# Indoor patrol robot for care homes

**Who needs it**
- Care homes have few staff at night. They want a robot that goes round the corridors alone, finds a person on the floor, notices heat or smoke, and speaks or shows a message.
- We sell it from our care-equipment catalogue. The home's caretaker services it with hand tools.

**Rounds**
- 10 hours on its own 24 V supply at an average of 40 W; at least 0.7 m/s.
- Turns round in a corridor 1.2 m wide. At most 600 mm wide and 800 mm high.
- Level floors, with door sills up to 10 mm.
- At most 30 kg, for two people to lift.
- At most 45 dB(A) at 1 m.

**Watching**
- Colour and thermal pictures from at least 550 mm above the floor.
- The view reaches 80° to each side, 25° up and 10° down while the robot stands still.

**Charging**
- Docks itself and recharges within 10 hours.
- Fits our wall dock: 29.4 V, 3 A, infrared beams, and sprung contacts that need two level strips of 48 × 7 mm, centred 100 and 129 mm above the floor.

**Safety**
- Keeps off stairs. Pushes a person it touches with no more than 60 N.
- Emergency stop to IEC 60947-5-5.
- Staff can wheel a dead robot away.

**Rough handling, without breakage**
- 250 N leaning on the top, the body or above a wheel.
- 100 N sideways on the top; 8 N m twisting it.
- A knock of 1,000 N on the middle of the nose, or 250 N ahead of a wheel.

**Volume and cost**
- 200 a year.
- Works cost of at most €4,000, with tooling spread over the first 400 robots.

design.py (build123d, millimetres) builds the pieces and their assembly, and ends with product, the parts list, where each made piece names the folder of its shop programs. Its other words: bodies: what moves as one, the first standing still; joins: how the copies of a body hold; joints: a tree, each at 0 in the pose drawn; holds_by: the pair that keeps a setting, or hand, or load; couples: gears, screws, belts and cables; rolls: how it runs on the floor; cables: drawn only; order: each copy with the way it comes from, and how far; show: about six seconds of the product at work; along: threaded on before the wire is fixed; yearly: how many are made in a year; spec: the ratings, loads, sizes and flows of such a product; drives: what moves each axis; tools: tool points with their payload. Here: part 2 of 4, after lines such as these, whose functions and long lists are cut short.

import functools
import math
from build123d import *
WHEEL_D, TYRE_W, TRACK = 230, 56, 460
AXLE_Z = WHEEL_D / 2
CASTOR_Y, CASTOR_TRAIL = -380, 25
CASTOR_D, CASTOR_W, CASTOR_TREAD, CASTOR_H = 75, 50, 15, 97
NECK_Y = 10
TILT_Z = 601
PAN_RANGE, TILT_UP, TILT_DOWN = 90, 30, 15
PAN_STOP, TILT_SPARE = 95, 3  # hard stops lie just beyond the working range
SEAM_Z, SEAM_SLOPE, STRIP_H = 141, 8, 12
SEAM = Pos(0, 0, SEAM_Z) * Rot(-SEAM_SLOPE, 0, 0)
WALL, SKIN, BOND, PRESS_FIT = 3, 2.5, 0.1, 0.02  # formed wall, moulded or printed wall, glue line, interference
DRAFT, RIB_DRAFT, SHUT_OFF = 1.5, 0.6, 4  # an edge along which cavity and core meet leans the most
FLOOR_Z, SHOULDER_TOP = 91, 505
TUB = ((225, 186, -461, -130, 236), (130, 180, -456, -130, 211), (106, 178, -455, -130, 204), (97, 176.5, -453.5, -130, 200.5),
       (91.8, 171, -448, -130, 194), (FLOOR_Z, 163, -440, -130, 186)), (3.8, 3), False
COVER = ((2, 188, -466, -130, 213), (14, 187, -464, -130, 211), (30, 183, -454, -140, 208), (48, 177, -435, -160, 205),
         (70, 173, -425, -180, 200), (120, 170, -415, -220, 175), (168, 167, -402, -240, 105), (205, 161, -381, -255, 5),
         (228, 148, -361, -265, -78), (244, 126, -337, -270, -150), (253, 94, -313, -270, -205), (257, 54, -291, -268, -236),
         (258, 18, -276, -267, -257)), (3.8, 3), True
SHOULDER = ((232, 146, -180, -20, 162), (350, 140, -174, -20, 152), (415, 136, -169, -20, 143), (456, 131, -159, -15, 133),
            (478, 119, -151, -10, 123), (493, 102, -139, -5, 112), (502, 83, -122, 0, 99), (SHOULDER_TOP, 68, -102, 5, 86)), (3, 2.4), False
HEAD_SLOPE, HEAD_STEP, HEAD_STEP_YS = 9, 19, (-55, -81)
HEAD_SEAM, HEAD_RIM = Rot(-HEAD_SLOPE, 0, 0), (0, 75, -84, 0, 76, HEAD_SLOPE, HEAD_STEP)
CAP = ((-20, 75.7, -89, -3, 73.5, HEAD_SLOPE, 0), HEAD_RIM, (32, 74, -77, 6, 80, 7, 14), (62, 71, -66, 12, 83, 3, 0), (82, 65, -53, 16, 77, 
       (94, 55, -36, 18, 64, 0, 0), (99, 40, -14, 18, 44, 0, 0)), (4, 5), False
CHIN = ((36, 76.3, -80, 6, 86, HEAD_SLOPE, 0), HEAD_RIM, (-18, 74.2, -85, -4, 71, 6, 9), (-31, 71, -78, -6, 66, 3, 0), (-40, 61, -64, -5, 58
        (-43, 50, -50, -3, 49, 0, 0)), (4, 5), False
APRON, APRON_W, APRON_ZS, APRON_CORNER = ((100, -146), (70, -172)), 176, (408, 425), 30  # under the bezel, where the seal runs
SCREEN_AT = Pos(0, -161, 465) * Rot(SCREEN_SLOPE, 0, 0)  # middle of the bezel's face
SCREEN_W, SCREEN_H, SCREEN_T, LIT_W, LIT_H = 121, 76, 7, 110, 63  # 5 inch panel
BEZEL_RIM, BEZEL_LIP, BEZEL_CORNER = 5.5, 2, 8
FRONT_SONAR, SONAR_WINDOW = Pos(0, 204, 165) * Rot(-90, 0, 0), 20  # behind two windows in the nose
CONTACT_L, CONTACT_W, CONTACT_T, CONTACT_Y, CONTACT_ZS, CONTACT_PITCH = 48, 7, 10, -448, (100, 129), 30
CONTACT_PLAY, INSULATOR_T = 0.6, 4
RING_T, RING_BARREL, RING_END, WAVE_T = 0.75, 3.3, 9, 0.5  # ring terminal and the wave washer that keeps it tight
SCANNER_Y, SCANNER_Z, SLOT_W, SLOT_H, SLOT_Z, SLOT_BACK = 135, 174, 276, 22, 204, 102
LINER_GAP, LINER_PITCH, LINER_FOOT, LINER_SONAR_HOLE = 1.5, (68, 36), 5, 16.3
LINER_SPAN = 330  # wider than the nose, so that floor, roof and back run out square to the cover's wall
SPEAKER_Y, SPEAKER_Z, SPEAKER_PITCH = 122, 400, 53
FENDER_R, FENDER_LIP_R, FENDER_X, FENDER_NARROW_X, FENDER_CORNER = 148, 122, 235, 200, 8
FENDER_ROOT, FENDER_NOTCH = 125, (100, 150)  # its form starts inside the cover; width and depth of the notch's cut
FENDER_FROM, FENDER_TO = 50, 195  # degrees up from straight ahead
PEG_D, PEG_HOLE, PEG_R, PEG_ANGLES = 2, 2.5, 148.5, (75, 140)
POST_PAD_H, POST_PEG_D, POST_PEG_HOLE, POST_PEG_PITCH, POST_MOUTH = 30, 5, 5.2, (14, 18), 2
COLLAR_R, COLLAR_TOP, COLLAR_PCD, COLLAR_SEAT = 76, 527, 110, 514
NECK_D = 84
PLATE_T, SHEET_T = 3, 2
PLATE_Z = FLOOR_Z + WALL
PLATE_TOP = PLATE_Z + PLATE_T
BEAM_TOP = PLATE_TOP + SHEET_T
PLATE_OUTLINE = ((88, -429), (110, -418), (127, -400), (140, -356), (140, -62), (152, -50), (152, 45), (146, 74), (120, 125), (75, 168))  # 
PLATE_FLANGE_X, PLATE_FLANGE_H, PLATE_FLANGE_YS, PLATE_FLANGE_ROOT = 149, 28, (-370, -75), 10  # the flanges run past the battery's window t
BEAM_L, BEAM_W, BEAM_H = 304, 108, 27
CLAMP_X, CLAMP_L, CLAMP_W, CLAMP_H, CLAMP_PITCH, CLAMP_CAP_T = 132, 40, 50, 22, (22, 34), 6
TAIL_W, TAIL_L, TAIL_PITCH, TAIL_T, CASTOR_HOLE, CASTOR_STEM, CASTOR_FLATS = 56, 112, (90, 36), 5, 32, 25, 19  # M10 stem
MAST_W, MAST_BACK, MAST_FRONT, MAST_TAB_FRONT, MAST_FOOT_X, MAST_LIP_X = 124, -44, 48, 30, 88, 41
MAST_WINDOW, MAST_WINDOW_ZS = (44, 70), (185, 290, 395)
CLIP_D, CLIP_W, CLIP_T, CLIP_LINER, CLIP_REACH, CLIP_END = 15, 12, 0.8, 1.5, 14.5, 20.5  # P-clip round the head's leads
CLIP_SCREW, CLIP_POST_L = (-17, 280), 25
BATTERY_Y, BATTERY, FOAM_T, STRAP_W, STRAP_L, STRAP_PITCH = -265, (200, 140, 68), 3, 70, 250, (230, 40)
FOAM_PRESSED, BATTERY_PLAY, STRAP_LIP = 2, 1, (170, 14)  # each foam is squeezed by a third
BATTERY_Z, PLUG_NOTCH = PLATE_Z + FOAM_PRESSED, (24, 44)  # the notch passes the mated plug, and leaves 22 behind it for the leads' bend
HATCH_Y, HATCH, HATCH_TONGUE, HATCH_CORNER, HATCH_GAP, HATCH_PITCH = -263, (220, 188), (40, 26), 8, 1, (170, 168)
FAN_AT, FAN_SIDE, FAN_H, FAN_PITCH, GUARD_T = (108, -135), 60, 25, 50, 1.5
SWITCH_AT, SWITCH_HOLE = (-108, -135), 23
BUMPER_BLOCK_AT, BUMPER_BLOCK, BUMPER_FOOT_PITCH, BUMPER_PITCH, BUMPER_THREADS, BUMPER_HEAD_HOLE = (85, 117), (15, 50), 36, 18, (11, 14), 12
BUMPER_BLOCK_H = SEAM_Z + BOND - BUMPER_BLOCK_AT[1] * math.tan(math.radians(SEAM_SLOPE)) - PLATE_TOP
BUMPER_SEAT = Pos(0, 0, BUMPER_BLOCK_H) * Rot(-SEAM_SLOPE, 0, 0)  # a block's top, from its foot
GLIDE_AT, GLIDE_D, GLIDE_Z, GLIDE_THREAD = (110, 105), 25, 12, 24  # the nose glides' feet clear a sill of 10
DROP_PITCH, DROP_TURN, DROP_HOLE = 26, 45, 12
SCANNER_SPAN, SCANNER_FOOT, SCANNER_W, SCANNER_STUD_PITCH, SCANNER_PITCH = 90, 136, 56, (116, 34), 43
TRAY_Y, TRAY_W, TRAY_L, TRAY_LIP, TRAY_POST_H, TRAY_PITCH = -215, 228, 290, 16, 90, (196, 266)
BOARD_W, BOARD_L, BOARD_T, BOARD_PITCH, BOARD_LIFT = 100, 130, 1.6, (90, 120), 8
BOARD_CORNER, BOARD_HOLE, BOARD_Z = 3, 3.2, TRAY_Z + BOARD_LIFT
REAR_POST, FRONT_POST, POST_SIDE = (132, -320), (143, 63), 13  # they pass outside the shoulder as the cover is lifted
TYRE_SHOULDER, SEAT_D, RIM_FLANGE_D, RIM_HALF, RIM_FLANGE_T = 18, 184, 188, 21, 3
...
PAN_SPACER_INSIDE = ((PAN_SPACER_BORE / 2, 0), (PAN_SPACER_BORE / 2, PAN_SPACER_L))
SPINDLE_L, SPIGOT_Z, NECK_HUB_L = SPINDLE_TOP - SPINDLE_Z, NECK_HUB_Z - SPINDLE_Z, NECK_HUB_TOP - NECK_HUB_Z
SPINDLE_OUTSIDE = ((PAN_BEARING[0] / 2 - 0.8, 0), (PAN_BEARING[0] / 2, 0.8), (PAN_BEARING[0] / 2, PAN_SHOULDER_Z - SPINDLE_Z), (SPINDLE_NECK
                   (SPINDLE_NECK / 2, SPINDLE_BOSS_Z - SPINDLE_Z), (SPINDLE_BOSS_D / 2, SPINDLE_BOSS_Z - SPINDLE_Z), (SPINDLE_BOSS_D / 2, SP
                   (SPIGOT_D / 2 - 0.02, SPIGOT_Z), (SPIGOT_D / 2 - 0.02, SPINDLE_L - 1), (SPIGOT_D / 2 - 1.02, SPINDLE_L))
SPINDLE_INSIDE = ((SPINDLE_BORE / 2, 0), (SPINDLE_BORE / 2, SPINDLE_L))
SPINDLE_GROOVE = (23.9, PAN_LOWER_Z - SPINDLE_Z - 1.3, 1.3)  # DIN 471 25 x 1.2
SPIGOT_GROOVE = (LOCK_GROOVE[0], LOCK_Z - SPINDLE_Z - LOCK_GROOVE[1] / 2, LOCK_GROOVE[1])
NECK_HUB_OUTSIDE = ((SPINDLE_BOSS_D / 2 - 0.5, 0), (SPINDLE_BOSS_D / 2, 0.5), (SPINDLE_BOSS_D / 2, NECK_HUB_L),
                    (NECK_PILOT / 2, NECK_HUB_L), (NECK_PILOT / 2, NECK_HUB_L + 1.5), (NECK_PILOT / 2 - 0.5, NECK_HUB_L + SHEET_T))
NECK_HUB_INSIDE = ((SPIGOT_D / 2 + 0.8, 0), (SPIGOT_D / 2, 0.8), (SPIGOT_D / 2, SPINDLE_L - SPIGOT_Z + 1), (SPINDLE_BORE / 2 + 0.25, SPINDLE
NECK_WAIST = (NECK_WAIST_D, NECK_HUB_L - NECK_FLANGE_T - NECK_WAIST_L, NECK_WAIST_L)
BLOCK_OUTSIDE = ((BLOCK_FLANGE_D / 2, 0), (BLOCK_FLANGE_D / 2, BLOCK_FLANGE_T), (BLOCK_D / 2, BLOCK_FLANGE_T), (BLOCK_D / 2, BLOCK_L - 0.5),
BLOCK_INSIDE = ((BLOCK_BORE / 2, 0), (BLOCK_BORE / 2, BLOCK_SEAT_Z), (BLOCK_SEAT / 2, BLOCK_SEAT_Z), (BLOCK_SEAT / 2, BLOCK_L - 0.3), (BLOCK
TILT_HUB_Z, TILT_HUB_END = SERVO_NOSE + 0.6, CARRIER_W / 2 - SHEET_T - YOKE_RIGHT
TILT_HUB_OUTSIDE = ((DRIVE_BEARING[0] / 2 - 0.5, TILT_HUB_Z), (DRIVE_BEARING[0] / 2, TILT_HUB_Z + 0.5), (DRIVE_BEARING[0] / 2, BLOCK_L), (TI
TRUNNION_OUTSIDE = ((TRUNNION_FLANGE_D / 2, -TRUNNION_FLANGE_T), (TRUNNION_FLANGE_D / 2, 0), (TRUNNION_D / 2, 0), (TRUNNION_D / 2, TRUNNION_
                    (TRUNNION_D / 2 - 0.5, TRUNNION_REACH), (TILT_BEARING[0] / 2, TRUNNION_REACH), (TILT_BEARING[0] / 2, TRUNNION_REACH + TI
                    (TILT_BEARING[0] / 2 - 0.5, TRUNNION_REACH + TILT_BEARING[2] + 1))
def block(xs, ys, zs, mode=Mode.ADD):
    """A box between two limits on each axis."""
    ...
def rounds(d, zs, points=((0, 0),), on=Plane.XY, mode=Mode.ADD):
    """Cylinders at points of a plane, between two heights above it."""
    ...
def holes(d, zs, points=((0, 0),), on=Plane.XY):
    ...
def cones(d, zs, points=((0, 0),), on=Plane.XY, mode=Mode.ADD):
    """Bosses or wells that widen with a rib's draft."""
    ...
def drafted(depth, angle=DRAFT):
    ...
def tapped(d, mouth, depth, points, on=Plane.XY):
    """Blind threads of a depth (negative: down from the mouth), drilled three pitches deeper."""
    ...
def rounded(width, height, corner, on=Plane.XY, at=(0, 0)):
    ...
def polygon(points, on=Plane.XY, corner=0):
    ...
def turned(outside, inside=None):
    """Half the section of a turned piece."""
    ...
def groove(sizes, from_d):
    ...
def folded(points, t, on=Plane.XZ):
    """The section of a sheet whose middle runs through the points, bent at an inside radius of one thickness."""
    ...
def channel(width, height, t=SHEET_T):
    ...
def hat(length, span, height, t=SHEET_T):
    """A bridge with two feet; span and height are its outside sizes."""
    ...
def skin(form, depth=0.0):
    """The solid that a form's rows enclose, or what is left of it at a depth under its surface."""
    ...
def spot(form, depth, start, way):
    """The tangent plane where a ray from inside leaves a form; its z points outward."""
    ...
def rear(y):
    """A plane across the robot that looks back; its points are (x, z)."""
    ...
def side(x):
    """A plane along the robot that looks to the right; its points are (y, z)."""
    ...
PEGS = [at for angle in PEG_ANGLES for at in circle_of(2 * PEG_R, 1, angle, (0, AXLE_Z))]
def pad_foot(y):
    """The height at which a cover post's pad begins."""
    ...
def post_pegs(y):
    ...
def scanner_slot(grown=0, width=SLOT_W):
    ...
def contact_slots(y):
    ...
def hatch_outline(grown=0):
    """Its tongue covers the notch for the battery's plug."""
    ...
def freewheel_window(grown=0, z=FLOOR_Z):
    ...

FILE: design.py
def make_screen_bezel():
    face = Plane(SCREEN_AT)
    with BuildPart() as bezel:
        extrude(rounded(SCREEN_W + 2 * BEZEL_RIM + 3, SCREEN_H + 2 * BEZEL_RIM, BEZEL_CORNER, face), -60)
        fillet(bezel.faces().sort_by(Axis(face.origin, face.z_dir))[-1].edges(), 1.5)
        with BuildSketch(Plane.XY.offset(APRON_ZS[0])) as apron:
            Polygon(*both_sides(APRON), align=None)
            fillet(apron.vertices().group_by(Axis.Y)[0], APRON_CORNER)
            Rectangle(APRON_W, TRACK, mode=KEEP)
        extrude(amount=APRON_ZS[1] - APRON_ZS[0], dir=(0, 0, 1))
        add(skin(SHOULDER, -BOND), mode=CUT)
        extrude(rounded(LIT_W, LIT_H, 1, face), -BEZEL_LIP, mode=CUT)
        extrude(rounded(SCREEN_W + 0.6, SCREEN_H + 0.6, 3, face.offset(-BEZEL_LIP)), -60, mode=CUT)
    return bezel.part


def make_scanner_liner():
    """Stands on the scanner's bracket, closes the slot in the nose off from the inside and carries the front sonar."""
    floor, sonar = SLOT_Z - SLOT_H / 2, FRONT_SONAR.position
    with BuildPart() as liner:
        extrude(scanner_slot(SKIN, LINER_SPAN), -120)
        add(skin(COVER, WALL + LINER_GAP), mode=KEEP)
        rounds(10, (SCANNER_Z, floor), LINER_SCREWS)
        block((-24, 24), (sonar.Y - 11.9, sonar.Y - 6), (sonar.Z - 12, floor))
        extrude(scanner_slot(0, LINER_SPAN), -120, mode=CUT)
        holes(SCANNER_W, (SCANNER_Z, SLOT_Z), [(0, SCANNER_Y)])
        holes(CLEAR[3], (SCANNER_Z, floor), LINER_SCREWS)
        holes(6.5, (SCANNER_Z + LINER_FOOT, SLOT_Z + SLOT_H), LINER_SCREWS)
        holes(LINER_SONAR_HOLE, (-12, 0), SONAR_EYES, Plane(FRONT_SONAR))
    return liner.part


def make_speaker_mount():
    with BuildPart() as mount:
        extrude(rounded(68, 68, 7, rear(SPEAKER_Y), (0, SPEAKER_Z)), -40)
        add(skin(SHOULDER, WALL + BOND), mode=KEEP)
        holes(60, (-40, 0), [(0, SPEAKER_Z)], rear(SPEAKER_Y))
        holes(2.3, (-9, 0), [(x, SPEAKER_Z + z) for x, z in SPEAKER_SCREWS], rear(SPEAKER_Y))
    return mount.part


def make_contact_insulator():
    with BuildPart() as insulator:
        block((-31, 31), (CONTACT_Y - 12, CONTACT_Y + INSULATOR_T), (PLATE_Z + 0.5, CONTACT_ZS[1] + 8))
        add(skin(TUB, WALL + BOND), mode=KEEP)
        extrude(contact_slots(CONTACT_Y), 20, mode=CUT)
        holes(CLEAR[3], (-INSULATOR_T, 0), [(x, z) for x, _ in CONTACT_SCREWS for z in CONTACT_ZS], rear(CONTACT_Y))
    return insulator.part


def make_charging_contact():
    with BuildPart() as contact:
        extrude(rounded(CONTACT_L, CONTACT_W, CONTACT_W), CONTACT_T)
        chamfer(contact.edges().group_by(Axis.Z)[-1], 0.4)
        tapped(3, 0, 6.5, CONTACT_SCREWS)
    return contact.part


def cover_post(at, way):
    """A leg on the base plate. Two pegs place its pad for the bond to the loose cover, and a cone in its foot leads the screw in."""
    x, y = at
    low = pad_foot(y)
    with BuildPart() as post:
        extrude(polygon([(x, y - 3), (x + 70, y - 22), (x + 70, y + 22), (x, y + 3)], Plane.XY.offset(low)), POST_PAD_H)
        add(skin(COVER, WALL + BOND), mode=KEEP)
        for peg in post_pegs(y):
            outside = spot(COVER, 0, (0, *peg), (1, 0, 0)).origin.X
            rounds(POST_PEG_D, (outside - 3 * WALL, outside - 1), [peg], side(0))
        extrude(rounded(POST_SIDE, POST_SIDE, 3, Plane.XY.offset(PLATE_TOP), at), low + POST_PAD_H - PLATE_TOP)
        holes(5, (PLATE_TOP, PLATE_TOP + POST_MOUTH + 12), [at])  # M4 heat-set insert
        with Locations((x, y, PLATE_TOP + POST_MOUTH / 2)):
            Cone(2.5 + POST_MOUTH, 2.5, POST_MOUTH, mode=CUT)
        if way < 0:
            mirror(post.part, Plane.YZ, mode=Mode.REPLACE)
    return post.part


def make_left_rear_post():
    return cover_post(REAR_POST, -1)


def make_right_rear_post():
    return cover_post(REAR_POST, 1)


def make_left_front_post():
    return cover_post(FRONT_POST, -1)


def make_right_front_post():
    return cover_post(FRONT_POST, 1)


def fender_form(inset):
    """A sector about the axle that widens toward the body."""
    root, face, r = FENDER_ROOT, FENDER_X - inset, FENDER_R - inset
    with BuildPart() as form:
        with BuildSketch(Plane.XY.offset(AXLE_Z)) as section:
            Polygon((root, 0), (face, 0), (face, r), (root, r + drafted(face - root)), align=None)
            fillet(section.vertices().group_by(Axis.X)[-1].sort_by(Axis.Y)[-1], FENDER_CORNER - inset)
        revolve(axis=Axis((0, 0, AXLE_Z), (1, 0, 0)))
        for angle in (FENDER_FROM, FENDER_TO - 180):
            split(bisect_by=Plane(Pos(FENDER_X, 0, AXLE_Z) * Rot(angle, 0, 0) * Rot(0, -DRAFT, 0)).offset(inset))
        if inset:
            ends = form.faces().filter_by(GeomType.PLANE).filter_by(Axis.X, reverse=True)
            fillet([edge for edge in ends.edges() if edge.center().X > root + 1 and not all(edge in end.edges() for end in ends)], SKIN / 2)
    return form.part


def fender_reliefs():
    """The room for the wheel, and a notch that leaves the tub and the strip free."""
    (width, depth), reach = FENDER_NOTCH, FENDER_X - FENDER_ROOT
    with BuildPart() as reliefs:
        with Locations(Pos(FENDER_X - reach / 2, 0, AXLE_Z) * Rot(0, -90, 0)):
            Cone(FENDER_LIP_R, FENDER_LIP_R + drafted(reach, SHUT_OFF), reach)
        with BuildSketch(Plane(SEAM * Pos(FENDER_NARROW_X, 0, STRIP_H + 2) * Plane.XZ.location)):
            Polygon((0, 0), (-width, drafted(width, SHUT_OFF)), (-width, -depth), (-drafted(depth), -depth), align=None)
        extrude(amount=WHEEL_D, both=True)
    return reliefs.part


def fender_pegs():
    with BuildPart() as pegs:
        for y, z in PEGS:
            x = spot(COVER, 0, (0, y, z), (1, 0, 0)).origin.X
            rounds(PEG_D, (x - WALL, x + 1), [(y, z)], side(0))
    return pegs.part


def fender(way):
    """Its edge is bonded to the cover's bare ABS, where two pegs place it."""
    with BuildPart() as guard:
        add(fender_form(0))
        add(fender_form(SKIN), mode=CUT)
        add(fender_reliefs(), mode=CUT)
        add(skin(COVER, -BOND), mode=CUT)
        add(fender_pegs())
        if way < 0:
            mirror(guard.part, Plane.YZ, mode=Mode.REPLACE)
    return guard.part


def make_left_fender():
    return fender(-1)


def make_right_fender():
    return fender(1)


def make_collar():
    """It caps the shoulder and clamps it to the mast deck; z = 0 is the shoulder's top."""
    top, neck, bore = COLLAR_TOP - SHOULDER_TOP, NECK_D / 2, SPINDLE_BOSS_D / 2 + 1
    with BuildPart() as hollow:
        revolve(polygon([(0, 0), (COLLAR_R - 4, 0), (COLLAR_R - 4, 1.5), (58, 12), (neck - 4, top - 3), (0, top - 3)], Plane.XZ), Axis.Z)
        rounds(13, (0, top), COLLAR_SCREWS, mode=CUT)
    with BuildPart() as collar:
        with BuildSketch(Plane.XZ):
            with BuildLine():
                Polyline((neck - 4, top), (bore + 3, top), (bore + 3, top + 4), (bore, top + 4), (bore, 0), (COLLAR_R, 0), (COLLAR_R, 2))
                ThreePointArc((COLLAR_R, 2), (60, 14), (neck - 4, top))
            make_face()
        revolve(axis=Axis.Z)
        add(hollow.part, mode=CUT)
        holes(CLEAR[4], (0, top), COLLAR_SCREWS)
        holes(8, (COLLAR_SEAT - SHOULDER_TOP, top), COLLAR_SCREWS)
    return collar.part


NECK_JOINT = Plane.XZ.offset(NECK_GAP / 2)


def neck_solid(inset):
    r, foot = NECK_D / 2 - inset, NECK_FOOT + inset
    with BuildPart() as solid:
        with BuildSketch(Plane.XZ) as section:
            with BuildLine():
                Polyline((0, r), (0, foot), (r, foot), (r, 0))
                RadiusArc((r, 0), (0, r), -r)
            make_face()
            fillet(section.vertices().group_by(Axis.Y)[0].sort_by(Axis.X)[-1], 6 - inset)
        revolve(axis=Axis.Z)
    return solid.part


def neck_mouth():
    """It overlaps the collar's lip against dust."""
    with BuildPart() as mouth:
        revolve(turned([(NECK_MOUTH / 2, NECK_FOOT - NECK_D), (NECK_MOUTH / 2, NECK_FOOT), (NECK_MOUTH / 2 - 1.5, NECK_FOOT + 3)]), Axis.Z)
    return mouth.part


def neck_wells():
    """The screws' heads sink in on the right and their points bite on the left."""
    with BuildPart() as wells:
        for way, hole, floor, well in ((1, 3.2, 5, 6.2), (-1, 2.3, 9, 4)):
            points = [(way * x, z) for x, z in NECK_SCREWS]
            rounds(hole, (0, floor), points, NECK_JOINT)
            cones(well, (floor, NECK_D / 2), points, NECK_JOINT)
        cones(LOCK_KEY_HOLE, (NECK_D / 2 - SKIN - 1, NECK_D / 2), [(0, LOCK_Z - TILT_Z)], NECK_JOINT)  # the way to the hub's set screw
    return wells.part


def make_neck_cover():
    """One of two like halves whose ribs clamp the neck's hub; its dome lies about the tilt axis."""
    (low_x, low_z), (high_x, high_z), depth = *NECK_SCREWS, NECK_D / 2
    with BuildPart() as hollow:
        add(neck_solid(SKIN))
        split(bisect_by=Plane.XZ)
        for way in (1, -1):  # ribs, rounded at their roots
            extrude(rounded(2 * NECK_D, NECK_RIB_T, 0, Plane.XZ, (0, low_z + way * NECK_RIB_PITCH / 2)), depth, taper=-RIB_DRAFT, mode=CUT)
        fillet(hollow.edges().filter_by(GeomType.BSPLINE).filter_by_position(Axis.Y, -depth, -SKIN), NECK_RIB_ROOT)
        for way, width in ((1, 9), (-1, 5.8)):  # bosses
            extrude(rounded(width, NECK_RIB_PITCH, 0, NECK_JOINT, (way * low_x, low_z)), depth, taper=-RIB_DRAFT, mode=CUT)
            cones(9, (0, depth), [(way * high_x, high_z)], NECK_JOINT, CUT)
    with BuildPart() as half:
        add(neck_solid(0))
        add(hollow.part, mode=CUT)
        add(neck_mouth(), mode=CUT)
        holes(NECK_WAIST_D, (NECK_FOOT, 0))
        holes(NECK_SIDE_HOLE, (-NECK_D, NECK_D), on=side(0))
        extrude(polygon(both_sides([(NECK_SLOT[0] / 2 + drafted(NECK_SLOT[1] / 2), 0), (NECK_SLOT[0] / 2, -NECK_SLOT[1] / 2)])), NECK_D, dir=(0, 0, 1), mode=CUT)  # the head's leads swing here
        split(bisect_by=NECK_JOINT)
        add(neck_wells(), mode=CUT)
    return half.part


EARS = [Plane((0, 0, 0), (0, way, 0), (way, 0, 0)) for way in (-1, 1)]


def head_outside(form):
    with BuildPart() as solid:
        add(skin(form))
        split(bisect_by=rear(FACE_Y - FACE_T))
        rounds(EAR_PAD[0], (-EAR_PAD[1], EAR_PAD[1]), on=side(0))
    return solid.part


def head_hollow(form):
    """Flats behind the ears lie on the carrier's posts."""
    way, post_end, post_height = (1 if form is CAP else -1), CARRIER_W / 2 + HEAD_POST_L + 0.05, HEAD_POST_PCD / 2 * math.sqrt(0.5)
    with BuildPart() as hollow:
        add(skin(form, SKIN))
        split(bisect_by=rear(FACE_Y - FACE_T - SKIN))
        for hand in (-1, 1):
            split(bisect_by=Plane(HEAD_SEAM * Pos(hand * post_end, 0, way * post_height) * Rot(0, -hand * (90 + way * RIB_DRAFT), 0)))
    return hollow.part


def ear_recesses():
    """A seat for the light over a well for the screws, and a hole to the tilt axis."""
    with BuildPart() as recesses:
        for ear in EARS:
            rounds(EAR_D, (EAR_SEAT, EAR_SEAT + 5), on=ear)
            rounds(EAR_D - 4, (EAR_FLOOR, EAR_SEAT), on=ear)
        rounds(EAR_HOLE, (-EAR_FLOOR, EAR_FLOOR), on=side(0))
        rounds(CLEAR[3], (-EAR_FLOOR, EAR_FLOOR), HEAD_POSTS, side(0))
    return recesses.part


def face_window():
    with BuildPart() as window:
        extrude(rounded(FACE_W - 8, FACE_H - 8, FACE_CORNER - 4, rear(FACE_Y), (0, FACE_Z)), 8)
    return window.part


def neck_opening():
    """Its ends are the tilt stops. The servo's torque limit holds a pinch between them and the neck to 35 N."""
    gap, swing = NECK_D + 2.4, (TILT_DOWN + TILT_SPARE, -TILT_UP - TILT_SPARE)
    with BuildPart() as opening:
        for angle in swing:
            rounds(gap, (-90, 0), on=Plane(Rot(angle, 0, 0)))
        extrude(polygon([(0, 0), *((90 * math.sin(math.radians(a)), -90 * math.cos(math.radians(a))) for a in swing)], side(0)), gap / 2, both=True)
    return opening.part


def head_side(form):
    """All that lies on one shell's side of the seam."""
    way, (foot, crest), far = (1 if form is CAP else -1), HEAD_STEP_YS, 2 * NECK_D
    seam = [(y, way * HEAD_GAP / 2 - drafted(y, HEAD_SLOPE) + step) for y, step in
            ((far, 0), (foot, 0), ((2 * foot + crest) / 3, 0), ((foot + 2 * crest) / 3, HEAD_STEP), (crest, HEAD_STEP), (-far, HEAD_STEP))]
    with BuildPart() as room:
        with BuildSketch(side(0)):
            with BuildLine():
                Bezier(*seam[1:5])
                Polyline(*seam[4:], (-far, way * far), (far, way * far), *seam[:2])
            make_face()
        extrude(amount=far, both=True)
    return room.part


def head_shell(form, opening):
    with BuildPart() as shell:
        add(head_outside(form))
        add(head_side(form), mode=KEEP)
        for room in (head_hollow(form), ear_recesses(), opening):
            add(room, mode=CUT)
    return shell.part


def make_head_cap():
    return head_shell(CAP, face_window())


def make_head_underside():
    return head_shell(CHIN, neck_opening())


def face_outline():
    with BuildSketch() as face:
        RectangleRounded(FACE_W, FACE_H, FACE_CORNER)
        with Locations(*both_sides([(EYE_X, EYE_Z - FACE_Z)])):
            Circle(EYE_D / 2 + 0.3, mode=CUT)
        with Locations((0, LAMP_Z - FACE_Z)):
            SlotOverall(LAMP_W + 0.6, LAMP_H + 0.6, mode=CUT)
        with Locations((0, MIC_Z - FACE_Z)):
            Circle(1.25, mode=CUT)
    return face.sketch


def make_face_panel():
    with BuildPart() as panel:
        extrude(face_outline(), FACE_T)
    return panel.part


def make_ear_light():
    with BuildPart() as ring:
        rounds(EAR_D - 0.3, (0, EAR_T))
        holes(EAR_BORE, (0, EAR_T))
    return ring.part


def make_ear_plate():
    with BuildPart() as plate:
        rounds(EAR_BORE - 0.3, (0, EAR_T))
    return plate.part


# ================================================================ frame
def make_base_plate():
    """z = 0 is its underside. Studs and clinch nuts are pressed into reamed holes."""
    through = (0, PLATE_T)
    with BuildPart() as plate:
        extrude(polygon(both_sides(PLATE_OUTLINE), corner=10), PLATE_T)
        extrude(Pos(0, PLATE_FLANGE_YS[0]) * channel(2 * PLATE_FLANGE_X, PLATE_FLANGE_H, PLATE_T), PLATE_FLANGE_YS[1] - PLATE_FLANGE_YS[0], dir=(0, 1, 0))
        fillet(plate.edges().filter_by(Axis.Z).filter_by_position(Axis.Y, PLATE_FLANGE_YS[0] - BOND, PLATE_FLANGE_YS[0] + BOND).group_by(Axis.Z)[0], PLATE_FLANGE_ROOT)
        holes(6, through, CLAMP_STUDS)
        holes(5, through, TAIL_STUDS + MAST_STUDS)
        holes(4, through, STRAP_STUDS + DRIVER_STUDS + FAN_STUDS + SCANNER_STUDS + TRAY_POSTS)
        holes(3, through, DROP_STUDS)
        holes(CLINCH[4][0], through, TUB_SCREWS + HATCH_SCREWS)
        holes(CLEAR[4], through, POSTS)
        holes(CLEAR[5], through, BUMPER_FOOT_SCREWS + GLIDES)
        holes(SWITCH_HOLE + 9, through, [SWITCH_AT])
        extrude(freewheel_window(4, 0), PLATE_T, mode=CUT)
        hexagon(CASTOR_FLATS + 0.4, through, CUT, at=(0, CASTOR_Y))  # it holds the castor's stem while the nut is turned
        holes(FAN_SIDE - 4, through, [FAN_AT])
        holes(DROP_HOLE, through, DROPS)
        extrude(rounded(BATTERY[0] + 4, BATTERY[1] + 4, 4, at=(0, BATTERY_Y)), PLATE_T, mode=CUT)  # the battery passes here, and its plug in the notch
        extrude(rounded(PLUG_NOTCH[0], 2 * PLUG_NOTCH[1], 4, at=(BATTERY_PLUG[0], BATTERY_Y + BATTERY[1] / 2 + 2)), PLATE_T, mode=CUT)
    return plate.part


def make_battery_hatch():
    """It lies flush in the tub's floor and presses the pack up into its strap; with four screws out, the pack comes out below."""
    with BuildPart() as hatch:
        extrude(hatch_outline(), PLATE_T)
        holes(CLEAR[4], (0, PLATE_T), grid(HATCH_PITCH))
    return hatch.part


def make_bumper_block():
    """A length of flat bar whose top is sawn to the seam's slope."""
    with BuildPart() as post:
        extrude(rounded(*BUMPER_BLOCK, 0), 2 * BUMPER_BLOCK_H)
        split(bisect_by=Plane(BUMPER_SEAT), keep=Keep.BOTTOM)
        tapped(5, 0, BUMPER_THREADS[0], BUMPER_FOOT_HOLES)
        tapped(5, 0, -BUMPER_THREADS[1], BUMPER_SEAT_HOLES, Plane(BUMPER_SEAT))
    return post.part


def make_nose_glide():
    """It hangs from the base plate and catches the robot when someone leans on the nose; z = 0 is its foot."""
    top = PLATE_Z - GLIDE_Z
    with BuildPart() as glide:
        rounds(GLIDE_D, (0, top))
        fillet(glide.edges().sort_by(Axis.Z)[0], 6)
        tapped(5, top, -GLIDE_THREAD, [(0, 0)])
    return glide.part


def make_axle_beam():
    with BuildPart() as beam:
        extrude(Rot(0, 0, 90) * channel(BEAM_W, BEAM_H), BEAM_L / 2, both=True)
        holes(CLEAR[6], (0, SHEET_T), CLAMP_STUDS)
        holes(CLEAR[5], (0, SHEET_T), MAST_STUDS)
    return beam.part

def make_axle_clamp():
    """The axle's lower flat lies on the floor of the slot; the upper one stands 0.5 proud, so the cap grips it: 8 kN with the nuts at 2.5 N m."""
    with BuildPart() as clamp:
        extrude(rounded(CLAMP_L, CLAMP_W, 4), CLAMP_H)
        block((-CLAMP_L, CLAMP_L), (-AXLE_D / 2 - 0.05, AXLE_D / 2 + 0.05), (AXLE_Z - AXLE_FLATS / 2 - BEAM_TOP, CLAMP_H), CUT)
        holes(CLEAR[6], (0, CLAMP_H), grid(CLAMP_PITCH))
        chamfer(clamp.faces().group_by(Axis.Z)[-1].edges(), 0.4)
    return clamp.part


def make_clamp_cap():
    with BuildPart() as cap:
        extrude(rounded(CLAMP_L, CLAMP_W + 2, 4), CLAMP_CAP_T)
        holes(CLEAR[6], (0, CLAMP_CAP_T), grid(CLAMP_PITCH))
    return cap.part


def make_tail_plate():
    """The castor's collar bears on its underside, through the holes in tub and base plate."""
    with BuildPart() as plate:
        extrude(rounded(TAIL_L, TAIL_W, 8), TAIL_T)
        holes(CLEAR[10], (0, TAIL_T))
        holes(CLEAR[5], (0, TAIL_T), grid(TAIL_PITCH))
    return plate.part


def make_mast():
    """An upright channel with feet turned out and lips turned in; z = 0 is the top of the beam."""
    t, x, top = SHEET_T, MAST_W / 2 - SHEET_T / 2, DECK_Z - BEAM_TOP
    with BuildPart() as mast:
        extrude(folded(both_sides([(x, MAST_BACK), (x, MAST_FRONT - t / 2)]), t, Plane.XY.offset(2 * t)), top - 4 * t, dir=(0, 0, 1))
        for way in (-1, 1):
            section = folded([(way * MAST_FOOT_X, t / 2), (way * x, t / 2), (way * x, top - t / 2), (way * MAST_LIP_X, top - t / 2)], t, rear(MAST_BACK))
            extrude(section, MAST_TAB_FRONT - MAST_BACK, dir=(0, 1, 0))
        for z in MAST_WINDOW_ZS:  # cable ways
            extrude(rounded(*MAST_WINDOW, 12, side(0), (0, z - BEAM_TOP)), MAST_W, both=True, mode=CUT)
        extrude(rounded(*MAST_WINDOW, 12, rear(MAST_FRONT), (0, MAST_WINDOW_ZS[0] - BEAM_TOP)), t, mode=CUT)
        holes(CLEAR[5], (0, t), MAST_STUDS)
        holes(CLEAR[4], (top - t, top), DECK_STUDS)
        holes(CLEAR[3], (0, t), [(x, z - BEAM_TOP) for x, z in SMOKE_SCREWS], rear(MAST_FRONT))
        holes(CLEAR[5], (0, t), [(CLIP_SCREW[0], CLIP_SCREW[1] - BEAM_TOP)], rear(MAST_FRONT))
    return mast.part


def make_mast_deck():
    through = (0, PLATE_T)
    axis = Plane.XY.shift_origin((0, NECK_Y, 0))
    with BuildPart() as deck:
        extrude(polygon(both_sides(DECK_OUTLINE), corner=8), PLATE_T)
        holes(HOUSING_D + 0.3, through, on=axis)
        holes(CLINCH[4][0], through, HOUSING_SCREWS + COLLAR_SCREWS, axis)
        holes(LEAD_SLEEVE_HOLE, through, [GATE_LEAD], axis)
        extrude(rounded(LEAD_SLIT, 20, 0, axis, (GATE_LEAD[0], GATE_LEAD[1] + 10)), PLATE_T, mode=CUT)  # the gate's lead is laid in here, and its sleeve then pushed up
        holes(4, through, DECK_STUDS)
        holes(3, through, HANGERS)
    return deck.part


def make_motor_plate():
    """It slides with the motor to take the belt and tension it; its screws are reached from below."""
    with BuildPart() as plate:
        extrude(rounded(HANGER_PITCH[0] + 14, 56, 5, at=(0, -3)), PLATE_T)
        holes(MOTOR_PILOT + 0.4, (0, PLATE_T))
        holes(CLEAR[3], (0, PLATE_T), MOTOR_SCREWS)
        with BuildSketch():
            with Locations(*((x, y - MOTOR_Y + (BELT_SLIDE_OUT - BELT_SLIDE_IN) / 2) for x, y in HANGERS)):
                SlotCenterToCenter(BELT_SLIDE_IN + BELT_SLIDE_OUT, CLEAR[3], rotation=90)
        extrude(amount=PLATE_T, mode=CUT)
    return plate.part


STRAP_H = BATTERY_Z + BATTERY[2] + FOAM_PRESSED + SHEET_T - PLATE_TOP


def make_battery_strap():
    """Its legs hold the pack sideways, and two lips, which stiffen it, fore and aft."""
    t, (lip_l, lip_h) = SHEET_T, STRAP_LIP
    span, depth = (size + 2 * (BATTERY_PLAY + t) for size in BATTERY[:2])
    with BuildPart() as strap:
        extrude(hat(STRAP_L, span, STRAP_H), STRAP_W / 2, both=True)
        block((2 * t - span / 2, span / 2 - 2 * t), (2 * t - depth / 2, depth / 2 - 2 * t), (STRAP_H - t, STRAP_H))
        extrude(Pos(0, 0, STRAP_H) * Rot(0, 180, 90) * channel(depth, lip_h), lip_l / 2, both=True)
        holes(CLEAR[4], (0, t), grid(STRAP_PITCH))
    return strap.part


def make_battery_foam():
    with BuildPart() as foam:
        extrude(rounded(BATTERY[0] - 10, BATTERY[1] - 20, 8), FOAM_T)
    return foam.part


def make_scanner_bracket():
    top = SCANNER_Z - PLATE_TOP
    with BuildPart() as bracket:
        extrude(hat(SCANNER_FOOT, SCANNER_SPAN, top), SCANNER_W / 2, both=True)
        holes(CLEAR[4], (0, SHEET_T), grid(SCANNER_STUD_PITCH))
        holes(CLEAR[3], (top - SHEET_T, top), grid((SCANNER_PITCH, SCANNER_PITCH)))
        holes(CLINCH[3][0], (top - SHEET_T, top), grid(LINER_PITCH))
    return bracket.part


def make_electronics_tray():
    with BuildPart() as tray:
        extrude(Pos(0, 0, SHEET_T) * Rot(0, 180, 0) * channel(TRAY_W, TRAY_LIP), TRAY_L / 2, both=True)
        holes(CLEAR[4], (0, SHEET_T), grid(TRAY_PITCH))
        holes(STANDOFF_D, (0, SHEET_T), [(x, y - TRAY_Y) for x, y in BOARD_POSTS])
    return tray.part


def bare_board():
    with BuildPart() as board:
        extrude(rounded(BOARD_W, BOARD_L, BOARD_CORNER), BOARD_T)
        holes(BOARD_HOLE, (0, BOARD_T), BOARD_HOLES)
    return board.part


def make_power_board():
    x, y = POWER_PLUGS["switch"]
    with BuildPart() as board:
        add(bare_board())
        holes(3, (0, BOARD_T), circle_of(12.3, 2, at=(x, y - 3.2)))  # for the pegs of the Mega-Fit headers
        holes(1.8, (0, BOARD_T), [(u - 5.6, v - 8.2) for u, v in (POWER_PLUGS["left phases"], POWER_PLUGS["right phases"])])
    return board.part


def make_controller_board():
    return bare_board()


# ================================================================ wheels
def make_tyre():
    foot = TYRE_W / 2
    with BuildPart() as tyre:
        with BuildSketch(Plane.XZ) as section:
            Polygon((SEAT_D / 2, -RIM_HALF), (RIM_FLANGE_D / 2 + 0.5, -RIM_HALF), (RIM_FLANGE_D / 2 + 1, -foot), (WHEEL_D / 2, -foot), (WHEEL_D / 2, foot),
                    (RIM_FLANGE_D / 2 + 1, foot), (RIM_FLANGE_D / 2 + 0.5, RIM_HALF - RIM_FLANGE_T), (SEAT_D / 2, RIM_HALF - RIM_FLANGE_T), align=None)
            fillet(section.vertices().group_by(Axis.X)[-1], TYRE_SHOULDER)
            with Locations((WHEEL_D / 2 + 1, -6), (WHEEL_D / 2 + 1, 6)):
                Circle(2, mode=CUT)  # anti-slip grooves
        revolve(axis=Axis.Z)
    return tyre.part


def make_rim():
    with BuildPart() as rim:  # the hub motor's housing
        revolve(turned(RIM_OUTSIDE, RIM_INSIDE), Axis.Z)
        tapped(4, -RIM_HALF, 10.5, RIM_SCREWS)
        tapped(4, RIM_HALF, -10.5, HUB_CAP_SCREWS)
    return rim.part


def make_side_cover():
    with BuildPart() as cover:
        revolve(turned(SIDE_COVER_OUTSIDE, SIDE_COVER_INSIDE), Axis.Z)
        holes(CLEAR[4], (SIDE_COVER_END, 0), RIM_SCREWS)
    return cover.part


def make_axle():
    with BuildPart() as axle:
        revolve(turned(AXLE_OUTSIDE), Axis.Z)
        groove(AXLE_GROOVE, STATOR_SEAT + 1)
        holes(AXLE_BORE, (AXLE_END, AXLE_END + AXLE_BORE_DEPTH))
        tapped(GUIDE_THREAD, AXLE_OUTSIDE[-1][1], -GUIDE_DEPTH, [(0, 0)])
        for way in (-1, 1):  # flats for the clamp
            extrude(rounded(2 * (AXLE_FLAT_END + FLAT_RUN_OUT - AXLE_END), 2 * FLAT_RUN_OUT, FLAT_RUN_OUT, Plane.ZX, (AXLE_END, way * (AXLE_FLATS / 2 + FLAT_RUN_OUT))), AXLE_D, both=True, mode=CUT)
        extrude(rounded(KEY_L, KEY_W, KEY_W, Plane.ZX.offset(STATOR_SEAT / 2 - KEY_DEPTH), (KEY_Z, 0)), 10, mode=CUT)
        extrude(rounded(*LEAD_SLOT, LEAD_SLOT[1], Plane.ZX.offset(LEAD_SLOT_FLOOR), (LEAD_SLOT_Z, 0)), 20, mode=CUT)  # the leads come out here
    return axle.part


def make_lead_bush():
    """It lines the axle's slot, so that the leads don't chafe. Its flange lies only at the sides and ends 1 short of the bearing."""
    length, width = LEAD_SLOT
    with BuildPart() as bush:
        extrude(rounded(length - BOND, width - BOND, width), -6.5)
        extrude(rounded(length - BOND, width + 2, 3), 1)
        extrude(rounded(length - 1.7, width - 1.7, width), 8, both=True, mode=CUT)
    return bush.part


def make_axle_sleeve():
    with BuildPart() as sleeve:
        revolve(turned(SLEEVE_OUTSIDE, SLEEVE_INSIDE), Axis.Z)
    return sleeve.part


def hub_cap_form(inset):
    """A dished disc with spokes in relief, or its hollow."""
    r, edge, top, floor = HUB_CAP_D / 2 - inset, RIM_HALF + 6 - inset, HUB_CAP_TOP - inset, RIM_HALF + SKIN - inset
    with BuildPart() as form:
        with BuildSketch(Plane.XZ):
            with BuildLine():
                Polyline((28, edge + 3), (26, top), (0, top), (0, RIM_HALF), (r, RIM_HALF), (r - 0.2, edge - 0.6), (r - 0.8, edge), (SPOKE_RS[1] + 2, edge))
                ThreePointArc((SPOKE_RS[1] + 2, edge), (50, edge + 1), (28, edge + 3))
            make_face()
        revolve(axis=Axis.Z)
        with BuildSketch(Plane.XY.offset(floor)) as pockets:
            Circle(SPOKE_RS[1] + inset)
            Circle(SPOKE_RS[0] - inset, mode=CUT)
            with PolarLocations(r / 2, SPOKES, 30):
                Rectangle(r, SPOKE_W - 2 * inset, mode=CUT)
            fillet(pockets.vertices(), 5 + inset)
        extrude(amount=10, taper=-2 * DRAFT, mode=CUT)
        cones(8.2 + 1.6 * inset, (floor, top), HUB_CAP_SCREWS, mode=CUT)
    return form.part


def make_hub_cap():
    with BuildPart() as cap:
        add(hub_cap_form(0))
        add(hub_cap_form(SKIN), mode=CUT)
        holes(CLEAR[4], (RIM_HALF, HUB_CAP_TOP), HUB_CAP_SCREWS)
    return cap.part


# ================================================================ pan and tilt
def make_pan_housing():
    flange = (0, HOUSING_FLANGE_T)
    with BuildPart() as housing:
        revolve(turned(HOUSING_OUTSIDE, HOUSING_INSIDE), Axis.Z)
        groove(HOUSING_GROOVE, PAN_BEARING[1] - 1)
        holes(CLEAR[4], flange, HOUSING_SCREWS)
        holes(PIN_HOLE, flange, STOP_PINS)
        holes(3, flange, [GATE_SCREW])
    return housing.part


def make_pan_spacer():
    with BuildPart() as spacer:
        revolve(turned(PAN_SPACER_OUTSIDE, PAN_SPACER_INSIDE), Axis.Z)
    return spacer.part


def make_pan_spindle():
    with BuildPart() as spindle:
        revolve(turned(SPINDLE_OUTSIDE, SPINDLE_INSIDE), Axis.Z)
        groove(SPINDLE_GROOVE, PAN_BEARING[0] + 1)
        groove(SPIGOT_GROOVE, SPIGOT_D + 1)
        holes(CLOCK_HOLES[0], (SPIGOT_Z - CLOCK_DEPTH, SPIGOT_Z), [CLOCK_AT])
        holes(PIN_HOLE, (-SPINDLE_BOSS_D, 0), [(0, FLAG_Z - SPINDLE_Z)], Plane.XZ)  # for the pin that meets the stops and cuts the gate's beam
    return spindle.part


def make_neck_hub():
    """The head is built and tried on it at the bench; with two set screws loose and its leads unplugged, it lifts off whole and frees collar and shoulder."""
    with BuildPart() as hub:
        revolve(turned(NECK_HUB_OUTSIDE, NECK_HUB_INSIDE), Axis.Z)
        groove(NECK_WAIST, SPINDLE_BOSS_D + 1)
        tapped(3, NECK_HUB_L, -NECK_FLANGE_T - 0.5, YOKE_SCREWS)
        holes(CLOCK_HOLES[1], (0, CLOCK_DEPTH), [CLOCK_AT])
        holes(LOCK_SCREW[0], (-SPINDLE_BOSS_D, SPINDLE_BOSS_D), [(0, LOCK_Z - NECK_HUB_Z)], Plane.XZ)
    return hub.part


def make_bearing_block():
    """It straddles the servo on the yoke's right cheek; z = 0 lies on the cheek."""
    with BuildPart() as housing:
        revolve(turned(BLOCK_OUTSIDE, BLOCK_INSIDE), Axis.Z)
        block((-BLOCK_FLANGE_D, BLOCK_FLANGE_D), (-BLOCK_SLOT[0] / 2, BLOCK_SLOT[0] / 2), (0, BLOCK_SLOT[1]), CUT)
        holes(CLEAR[3], (0, BLOCK_FLANGE_T), BLOCK_HOLES)
    return housing.part


def spline(play=0):
    """The corners of the servo's spline."""
    tips, roots = circle_of(SPLINE_D + play, SPLINE_TEETH), circle_of(SPLINE_ROOT + play, SPLINE_TEETH, 180 / SPLINE_TEETH)
    return [corner for pair in zip(tips, roots) for corner in pair]


def make_tilt_hub():
    """It runs in the bearing and slides freely along the servo's spline; its collar takes the head's thrust to the left."""
    through = (TILT_HUB_Z, TILT_HUB_END)
    with BuildPart() as hub:
        revolve(turned(TILT_HUB_OUTSIDE), Axis.Z)
        extrude(polygon(spline(SPLINE_PLAY)), TILT_HUB_END, mode=CUT)
        holes(3, through, TILT_HUB_SCREWS)
    return hub.part


def make_yoke():
    """The wider right cheek holds the servo and the bearing block, the left a flanged bearing; z = 0 is the tilt axis."""
    t, left, right, (narrow, wide) = YOKE_T, YOKE_LEFT + YOKE_T / 2, YOKE_RIGHT - YOKE_T / 2, YOKE_DEPTHS
    edge = [(YOKE_LEFT, narrow / 2), (-SPINDLE_BOSS_D / 2, narrow / 2), (0, wide / 2), (YOKE_RIGHT, wide / 2)]
    with BuildPart() as yoke:
        extrude(folded([(left, 12), (left, YOKE_FOOT + t / 2), (right, YOKE_FOOT + t / 2), (right, 21)], t), wide / 2, both=True)
        extrude(polygon([*edge, *((x, -y) for x, y in reversed(edge))]), NECK_D, both=True, mode=KEEP)
        fillet(yoke.edges().filter_by(Axis.X).filter_by_position(Axis.Z, 10, 30), 10)
        holes(NECK_PILOT + 0.3, (YOKE_FOOT, YOKE_FOOT + t))
        holes(CLEAR[3], (YOKE_FOOT, YOKE_FOOT + t), YOKE_SCREWS)
        holes(TILT_SEAT, (YOKE_LEFT, 0), on=side(0))
        with BuildSketch(side(0)):
            with Locations((0, SERVO_OFF)):
                RectangleRounded(SERVO_W + 0.5, SERVO_L + 0.5, 1)
                SlotOverall(SERVO_L + 0.5 + 2 * SERVO_NOTCH[1], SERVO_NOTCH[0], rotation=90)  # the lead and its grommet pass here, at either end of the case
        extrude(amount=YOKE_RIGHT, mode=CUT)
        holes(3, (0, YOKE_RIGHT), SERVO_SCREWS + BLOCK_SCREWS, side(0))
    return yoke.part


def make_camera_carrier():
    t, x = SHEET_T, CARRIER_W / 2 - SHEET_T / 2
    cheek = [(CARRIER_BACK, -20), (2, CARRIER_FOOT), (CARRIER_FRONT + 20, CARRIER_FOOT), (CARRIER_FRONT + 20, CARRIER_TOP), (38, CARRIER_TOP), (CARRIER_BACK, 20)]
    with BuildPart() as carrier:
        extrude(folded(both_sides([(x, CARRIER_BACK), (x, CARRIER_FRONT - t / 2)]), t, Plane.XY.offset(CARRIER_FOOT)), CARRIER_TOP - CARRIER_FOOT, dir=(0, 0, 1))
        extrude(polygon(cheek, side(0), 6), CARRIER_W, both=True, mode=KEEP)
        holes(3, (-CARRIER_W, CARRIER_W), HEAD_POSTS, side(0))
        holes(CLEAR[3], (0, CARRIER_W), TILT_HUB_SCREWS, side(0))
        holes(TRUNNION_D + 0.2, (-CARRIER_W, 0), on=side(0))
        holes(CLINCH[3][0], (-CARRIER_W, 0), TRUNNION_SCREWS, side(0))
        holes(CLEAR[2], (0, t), CAMERA_SCREWS, rear(CARRIER_FRONT))
        holes(CLEAR[3], (0, t), LAMP_SCREWS, rear(CARRIER_FRONT))
        holes(14, (0, t), both_sides([(EYE_X, EYE_Z), (0, LAMP_Z)]), rear(CARRIER_FRONT))  # for the plugs
        holes(MIC_HOLE, (0, t), [(0, MIC_Z)], rear(CARRIER_FRONT))
    return carrier.part


def make_trunnion():
    with BuildPart() as trunnion:
        revolve(turned(TRUNNION_OUTSIDE), Axis.Z)
        holes(CLEAR[3], (-TRUNNION_FLANGE_T, 0), TRUNNION_SCREWS)
    return trunnion.part


# ================================================================ standard parts
def hexagon(flats, zs, mode=Mode.ADD, turn=0, at=(0, 0)):
    with BuildSketch(Plane.XY.offset(zs[0])) as shape:
        with Locations(at):
            RegularPolygon(flats / 2, 6, major_radius=False, rotation=turn)
    extrude(shape.sketch, zs[1] - zs[0], mode=mode)


def button_screw(d, length):
    """ISO 7380"""
    r, high = 0.95 * d, 0.55 * d
    with BuildPart() as screw:
        revolve(turned([(0.38 * d, -length), (d / 2, 0.12 * d - length), (d / 2, 0), (r, 0), (r, 0.15 * high), (0.82 * r, 0.55 * high), (0.45 * r, high)]), Axis.Z)
        hexagon(0.64 * d, (0.4 * high, high), CUT)
    return screw.part


def cap_screw(d, length):
    """ISO 4762"""
    r = {2: 3.8, 4: 7}[d] / 2
    with BuildPart() as screw:
        revolve(turned([(0.38 * d, -length), (d / 2, 0.12 * d - length), (d / 2, 0), (r, 0), (r, 0.9 * d), (0.9 * r, d)]), Axis.Z)
        hexagon(0.75 * d, (0.45 * d, d), CUT)
    return screw.part


def tapping_screw(d, length):
    r, high = 0.945 * d, 0.83 * d
    with BuildPart() as screw:
        revolve(turned([(0.1 * d, -length), (d / 2, 0.8 * d - length), (d / 2, 0), (r, 0), (r, 0.55 * high), (0.66 * r, high)]), Axis.Z)
        block((-0.45 * r, 0.45 * r), (-0.3, 0.3), (high / 2, high), CUT)
        block((-0.3, 0.3), (-0.45 * r, 0.45 * r), (high / 2, high), CUT)
    return screw.part


def lock_nut(d):
    """ISO 10511"""
    body, whole = {3: (2.4, 4), 4: (3.2, 5), 5: (4.7, 6.2), 6: (5.2, 7), 10: (8.4, 11.4)}[d]
    with BuildPart() as nut:
        hexagon(FLATS[d], (0, body))
        revolve(turned([(0.47 * FLATS[d], body), (0.4 * FLATS[d], whole)]), Axis.Z)
        holes(d, (0, whole))
    return nut.part


def thin_nut(d, flats, high):
    """ISO 4035"""
    with BuildPart() as nut:
        hexagon(flats, (0, high))
        holes(d, (0, high))
    return nut.part


def standoff(d, length, depth):
    """A hexagon spacer that is tapped to a depth at both ends."""
    with BuildPart() as post:
        rounds(1.18 * FLATS[d], (0, length))
        chamfer(post.edges().filter_by(GeomType.CIRCLE), 0.08 * FLATS[d])
        hexagon(FLATS[d], (0, length), KEEP, 30)
        holes(d, (0, depth))
        holes(d, (length - depth, length))
    return post.part


def tube(outside, bore, zs):
    with BuildPart() as ring:
        rounds(outside, zs)
        holes(bore, zs)
    return ring.part


def clinch_nut(d):
    shank, body, high = CLINCH[d]
    with BuildPart() as nut:
        rounds(shank, (-0.9, 0))
        rounds(body, (0, high))
        holes(d, (-0.9, high))
    return nut.part


def pin(d, length):
    """A dowel, or a clinch stud without its flush head"""
    with BuildPart() as rod:
        rounds(d, (0, length))
        chamfer(rod.edges().sort_by(Axis.Z)[-1], 0.12 * d)
    return rod.part


def inner_ring(bearing):
    bore, outside, width = bearing
    return tube(bore + 0.32 * (outside - bore), bore, (0, width))


def outer_ring(bearing, flange=0):
    bore, outside, width = bearing
    race, seal = outside / 2 - 0.16 * (outside - bore), bore / 2 + 0.16 * (outside - bore) + 0.05
    rim = [(outside / 2 + flange, 0), (outside / 2 + flange, flange), (outside / 2, flange)] if flange else [(outside / 2, 0)]
    with BuildPart() as ring:
        revolve(turned([*rim, (outside / 2, width)], [(race, 0), (race, 0.3), (seal, 0.3), (seal, width - 0.3), (race, width - 0.3), (race, width)]), Axis.Z)
    return ring.part


def shaft_circlip(groove_d, lug, width, gap):
    """DIN 471, 1.2 thick, as it sits in its groove."""
    inner, across = groove_d / 2, gap / 2 + 2
    with BuildPart() as ring:
        with BuildSketch() as flat:
            with Locations((0, 0.2 * width)):
                Circle(inner + 0.8 * width)
            with Locations((-across, -0.6 * inner), (across, -0.6 * inner)):
                Rectangle(4, inner + lug, align=(Align.CENTER, Align.MAX))
            Circle(inner + lug, mode=KEEP)
            Circle(inner, mode=CUT)
            Rectangle(gap, inner + 2 * lug, align=(Align.CENTER, Align.MAX), mode=CUT)
            fillet(flat.vertices(), 0.15 * width)
            with Locations(*both_sides([(across, -math.sqrt((inner + lug - 2) ** 2 - across**2))])):
                Circle(1, mode=CUT)  # for the pliers
        extrude(amount=1.2)
    return ring.part


def spiral_ring(groove_d, bore, t):
    """Two turns of flat wire, which end on both sides of the step between them; it is wound into its groove and has no lugs."""
    with BuildPart() as ring:
        rounds(groove_d, (0, t))
        holes(bore, (0, t))
        block((-4, -1), (-groove_d, 0), (0, t / 2), CUT)
        block((1, 4), (-groove_d, 0), (t / 2, t), CUT)
    return ring.part


def make_wave_washer():
    """Three waves, at their working height."""
    rise = (PRELOAD_H - PRELOAD_T) / 2
    rims = [Edge.make_spline([(x, y, rise + rise * math.cos(math.radians(30 * k))) for k, (x, y) in enumerate(circle_of(d, 36))], periodic=True) for d in (PRELOAD_BORE, PRELOAD_D)]
    with BuildPart() as washer:
        extrude(Face.make_surface_from_curves(*rims), PRELOAD_T, dir=(0, 0, 1))
    return washer.part


def make_ring_terminal():
    """M3, for 0.5 to 1.5 mm2; the wire leaves along x."""
    with BuildPart() as terminal:
        rounds(5.7, (0, RING_T))
        block((0, 4.8), (-1.4, 1.4), (0, RING_T))
        rounds(RING_BARREL, (4.2, RING_END), [(0, RING_BARREL / 2)], side(0))
        holes(RING_BARREL - 2 * RING_T, (4.2, RING_END), [(0, RING_BARREL / 2)], side(0))
        holes(3.2, (0, RING_T))
    return terminal.part


def make_terminal_sleeve():
    with BuildPart() as sleeve:
        rounds(RING_BARREL + 1, (5, 15), [(0, RING_BARREL / 2)], side(0))
        holes(RING_BARREL + 0.06, (5, 15), [(0, RING_BARREL / 2)], side(0))
        fillet(sleeve.edges().filter_by(GeomType.CIRCLE).group_by(Axis.X)[-1].sort_by(SortBy.RADIUS)[-1], 0.2)
    return sleeve.part


CLIP_AXIS = CLIP_D / 2 + CLIP_LINER + CLIP_T  # above its seat
CLIP_LEGS = 2 * CLIP_T + 0.2

def make_clip_band():
    """The leads run along y; the screw is at +x."""
    r, bend, upper = CLIP_AXIS - CLIP_T / 2, 1.5 + CLIP_T / 2, CLIP_LEGS - CLIP_T / 2
    fall = math.degrees(math.asin((CLIP_AXIS - upper - bend) / (r + bend)))
    knee = (r + bend) * math.cos(math.radians(fall))
    with BuildPart() as band:
        with BuildLine(Plane.XZ) as path:
            Line((CLIP_END, CLIP_T / 2), (0, CLIP_T / 2))
            CenterArc((0, CLIP_AXIS), r, -90, -270 - fall)
            CenterArc((knee, upper + bend), bend, 180 - fall, 90 + fall)
            Line((knee, upper), (CLIP_END, upper))
        sweep(rounded(CLIP_W, CLIP_T, 0, side(CLIP_END), (0, CLIP_T / 2)), path.line)
        holes(5.3, (0, CLIP_LEGS), [(CLIP_REACH, 0)])
        fillet(band.edges().filter_by(Axis.Z).group_by(Axis.X)[-1], 0.4 * CLIP_W)
    return band.part


def make_clip_liner():
    """A channel that grips the band's edges."""
    with BuildPart() as liner:
        with BuildSketch(Plane.YZ) as section:
            with Locations((0, CLIP_LINER / 2)):
                Rectangle(CLIP_W + 2.4, 2 * CLIP_T + CLIP_LINER)
            with Locations((0, CLIP_T / 2)):
                Rectangle(CLIP_W + 0.1, CLIP_T + 0.1, mode=CUT)
            with Locations((0, -0.5)):
                Rectangle(CLIP_W - 4, 1.2, mode=CUT)
        extrude(amount=6.74)
        revolve(section.sketch, Axis((0, 0, CLIP_AXIS), (0, 1, 0)), 293)
        split(bisect_by=Plane.XY)
    return liner.part


def slab(xs, ys, zs):
    with BuildPart() as piece:
        block(xs, ys, zs)
    return piece.part


# ================================================================ bought units: the hub motor
def make_stator():
    """Toothed laminations on a pressed carrier with a keyed hub."""
    with BuildPart() as stator:
        with BuildSketch():
            Circle(STATOR_D / 2)
            Circle(STATOR_D / 2 - 2.5, mode=CUT)
            with PolarLocations(STATOR_D / 2, TEETH, 180 / TEETH):
                Rectangle(8, 2.5, mode=CUT)
            with PolarLocations(STATOR_D / 2 - 11, TEETH):
                Rectangle(19, 6)
            Circle(STATOR_D / 2 - 20)
            Circle(STATOR_D / 2 - 25, mode=CUT)
        extrude(amount=STATOR_L / 2, both=True)
        rounds(STATOR_D - 48, (-1, 1))
        rounds(32, STATOR_HUB)
        holes(STATOR_SEAT, STATOR_HUB)
        block((-KEY_W / 2, KEY_W / 2), (0, STATOR_SEAT / 2 + 2.8), STATOR_HUB, CUT)
        holes(20, (-1, 1), circle_of(66, 4, 45))
        holes(CLEAR[3], (-1, 1), READER_SCREWS)
    return stator.part


def make_winding():
    """A coil round each tooth, linked by the star ring."""
    with BuildPart() as coil:
        extrude(rounded(11.6, STATOR_L + 10, 5.5, side(STATOR_D / 2 - 19.5)), 16)
        block((0, STATOR_D), (-3, 3), (-STATOR_L / 2, STATOR_L / 2), CUT)
    with BuildPart() as winding:
        with PolarLocations(0, TEETH):
            add(coil.part)
        add(tube(STATOR_D - 35, STATOR_D - 43, (-STATOR_L / 2 - 4, -STATOR_L / 2 - 1)))
    return winding.part


def make_hall_board():
    with BuildPart() as board:
        rounds(STATOR_D - 14, (-STATOR_L / 2 - 6.6, -STATOR_L / 2 - 5))
        holes(STATOR_D - 42, (-STATOR_L, 0))
        extrude(polygon([(0, 0), (35, STATOR_D / 2), (-35, STATOR_D / 2)]), STATOR_L, both=True, mode=KEEP)
    return board.part


def make_magnet_ring():
    with BuildPart() as ring:
        rounds(MAGNET_D - 0.06, (-MAGNET_L / 2, MAGNET_L / 2))
        holes(MAGNET_BORE, (-MAGNET_L / 2, MAGNET_L / 2))
        with PolarLocations(MAGNET_BORE / 2, POLES):
            Box(6, 2, MAGNET_L, mode=CUT)  # between the magnets
    return ring.part


def make_wheel_seal():
    bore, outside = WHEEL_BEARING[0] / 2, SEAL_D / 2
    with BuildPart() as seal:
        revolve(polygon([(outside, 0), (outside, SEAL_L), (outside - 1.5, SEAL_L), (outside - 1.5, 1.5), (bore + 2.5, 1.5), (bore + 2.5, 5.5), (bore + 0.6, 5.5),
                         (bore, 4.8), (bore, 4.2), (bore + 1, 1.5), (bore + 1, 0)], Plane.XZ), Axis.Z)
    return seal.part


def make_encoder_reader():
    with BuildPart() as reader:
        block((-11, 11), (-READER_R - 5, -READER_R + 5), (4 - RIM_HALF, -1))
        holes(3, (-9, -1), READER_SCREWS)
    return reader.part


def make_key():
    with BuildPart() as key:
        extrude(rounded(KEY_L, KEY_W, KEY_W), KEY_W)
        chamfer(key.faces().sort_by(Axis.Z)[0].edges() + key.faces().sort_by(Axis.Z)[-1].edges(), 0.3)
    return key.part


# ================================================================ bought units: the castor
CASTOR_GAP = CASTOR_W - 2 * CASTOR_TREAD


def make_castor_stem():
    with BuildPart() as stem:
        rounds(10, (CASTOR_D - 5, CASTOR_H + CASTOR_STEM))  # M10 above the collar
        chamfer(stem.edges().sort_by(Axis.Z)[-1], 1)
        hexagon(CASTOR_FLATS, (CASTOR_H - 4, CASTOR_H))
    return stem.part


def make_castor_body():
    hub, half = (-CASTOR_TRAIL, CASTOR_D / 2), CASTOR_GAP / 2 - 0.5
    with BuildPart() as body:
        rounds(40, (-half, half), [hub], side(0))
        extrude(polygon([(hub[0] - 17, hub[1] + 9), (hub[0] + 16, hub[1] - 11), (4, 62), (0, 84), (-8, 84)], side(0)), half - 1, both=True)
        fillet(body.edges().filter_by(GeomType.CIRCLE).filter_by(lambda e: abs(e.center().X) > half - 0.1), 0.8)
        rounds(2 * half + 0.6, (58, CASTOR_H - 4.2))
        rounds(8, (3 - CASTOR_W / 2, CASTOR_W / 2 - 3), [hub], side(0))
        holes(10.1, (CASTOR_D - 5.1, CASTOR_H))
    return body.part


def make_castor_wheel():
    with BuildPart() as wheel:
        rounds(CASTOR_D, (0, CASTOR_TREAD))
        fillet(wheel.edges().filter_by(GeomType.CIRCLE), 3.5)
        add(tube(CASTOR_D - 18, 20, (CASTOR_TREAD - 2, CASTOR_TREAD)), mode=CUT)
        holes(8.1, (0, CASTOR_TREAD - 2.9))
    return wheel.part


# ================================================================ bought units: pan and tilt drives
def make_pan_motor():
    with BuildPart() as motor:
        for zs, corner in (((-8, 0), 4.5), ((-25, -8), 6), ((-34, -25), 4.5)):
            with BuildSketch(Plane.XY.offset(zs[0])) as plan:
                Rectangle(42.3, 42.3)
                chamfer(plan.vertices(), corner)
            extrude(amount=zs[1] - zs[0])
        rounds(MOTOR_PILOT, (0, 2))
        block((-8, 8), (-27, -21), (-33, -26))  # socket
        holes(5.2, (-7, 2))
        holes(3, (-4.5, 0), MOTOR_SCREWS)
    return motor.part


def make_pan_motor_shaft():
    with BuildPart() as shaft:
        rounds(5, (-6.8, 24))
        block((2, 3), (-3, 3), (4, 24), CUT)
    return shaft.part


def pitch_radius(teeth):
    return teeth * BELT_PITCH / (2 * math.pi)
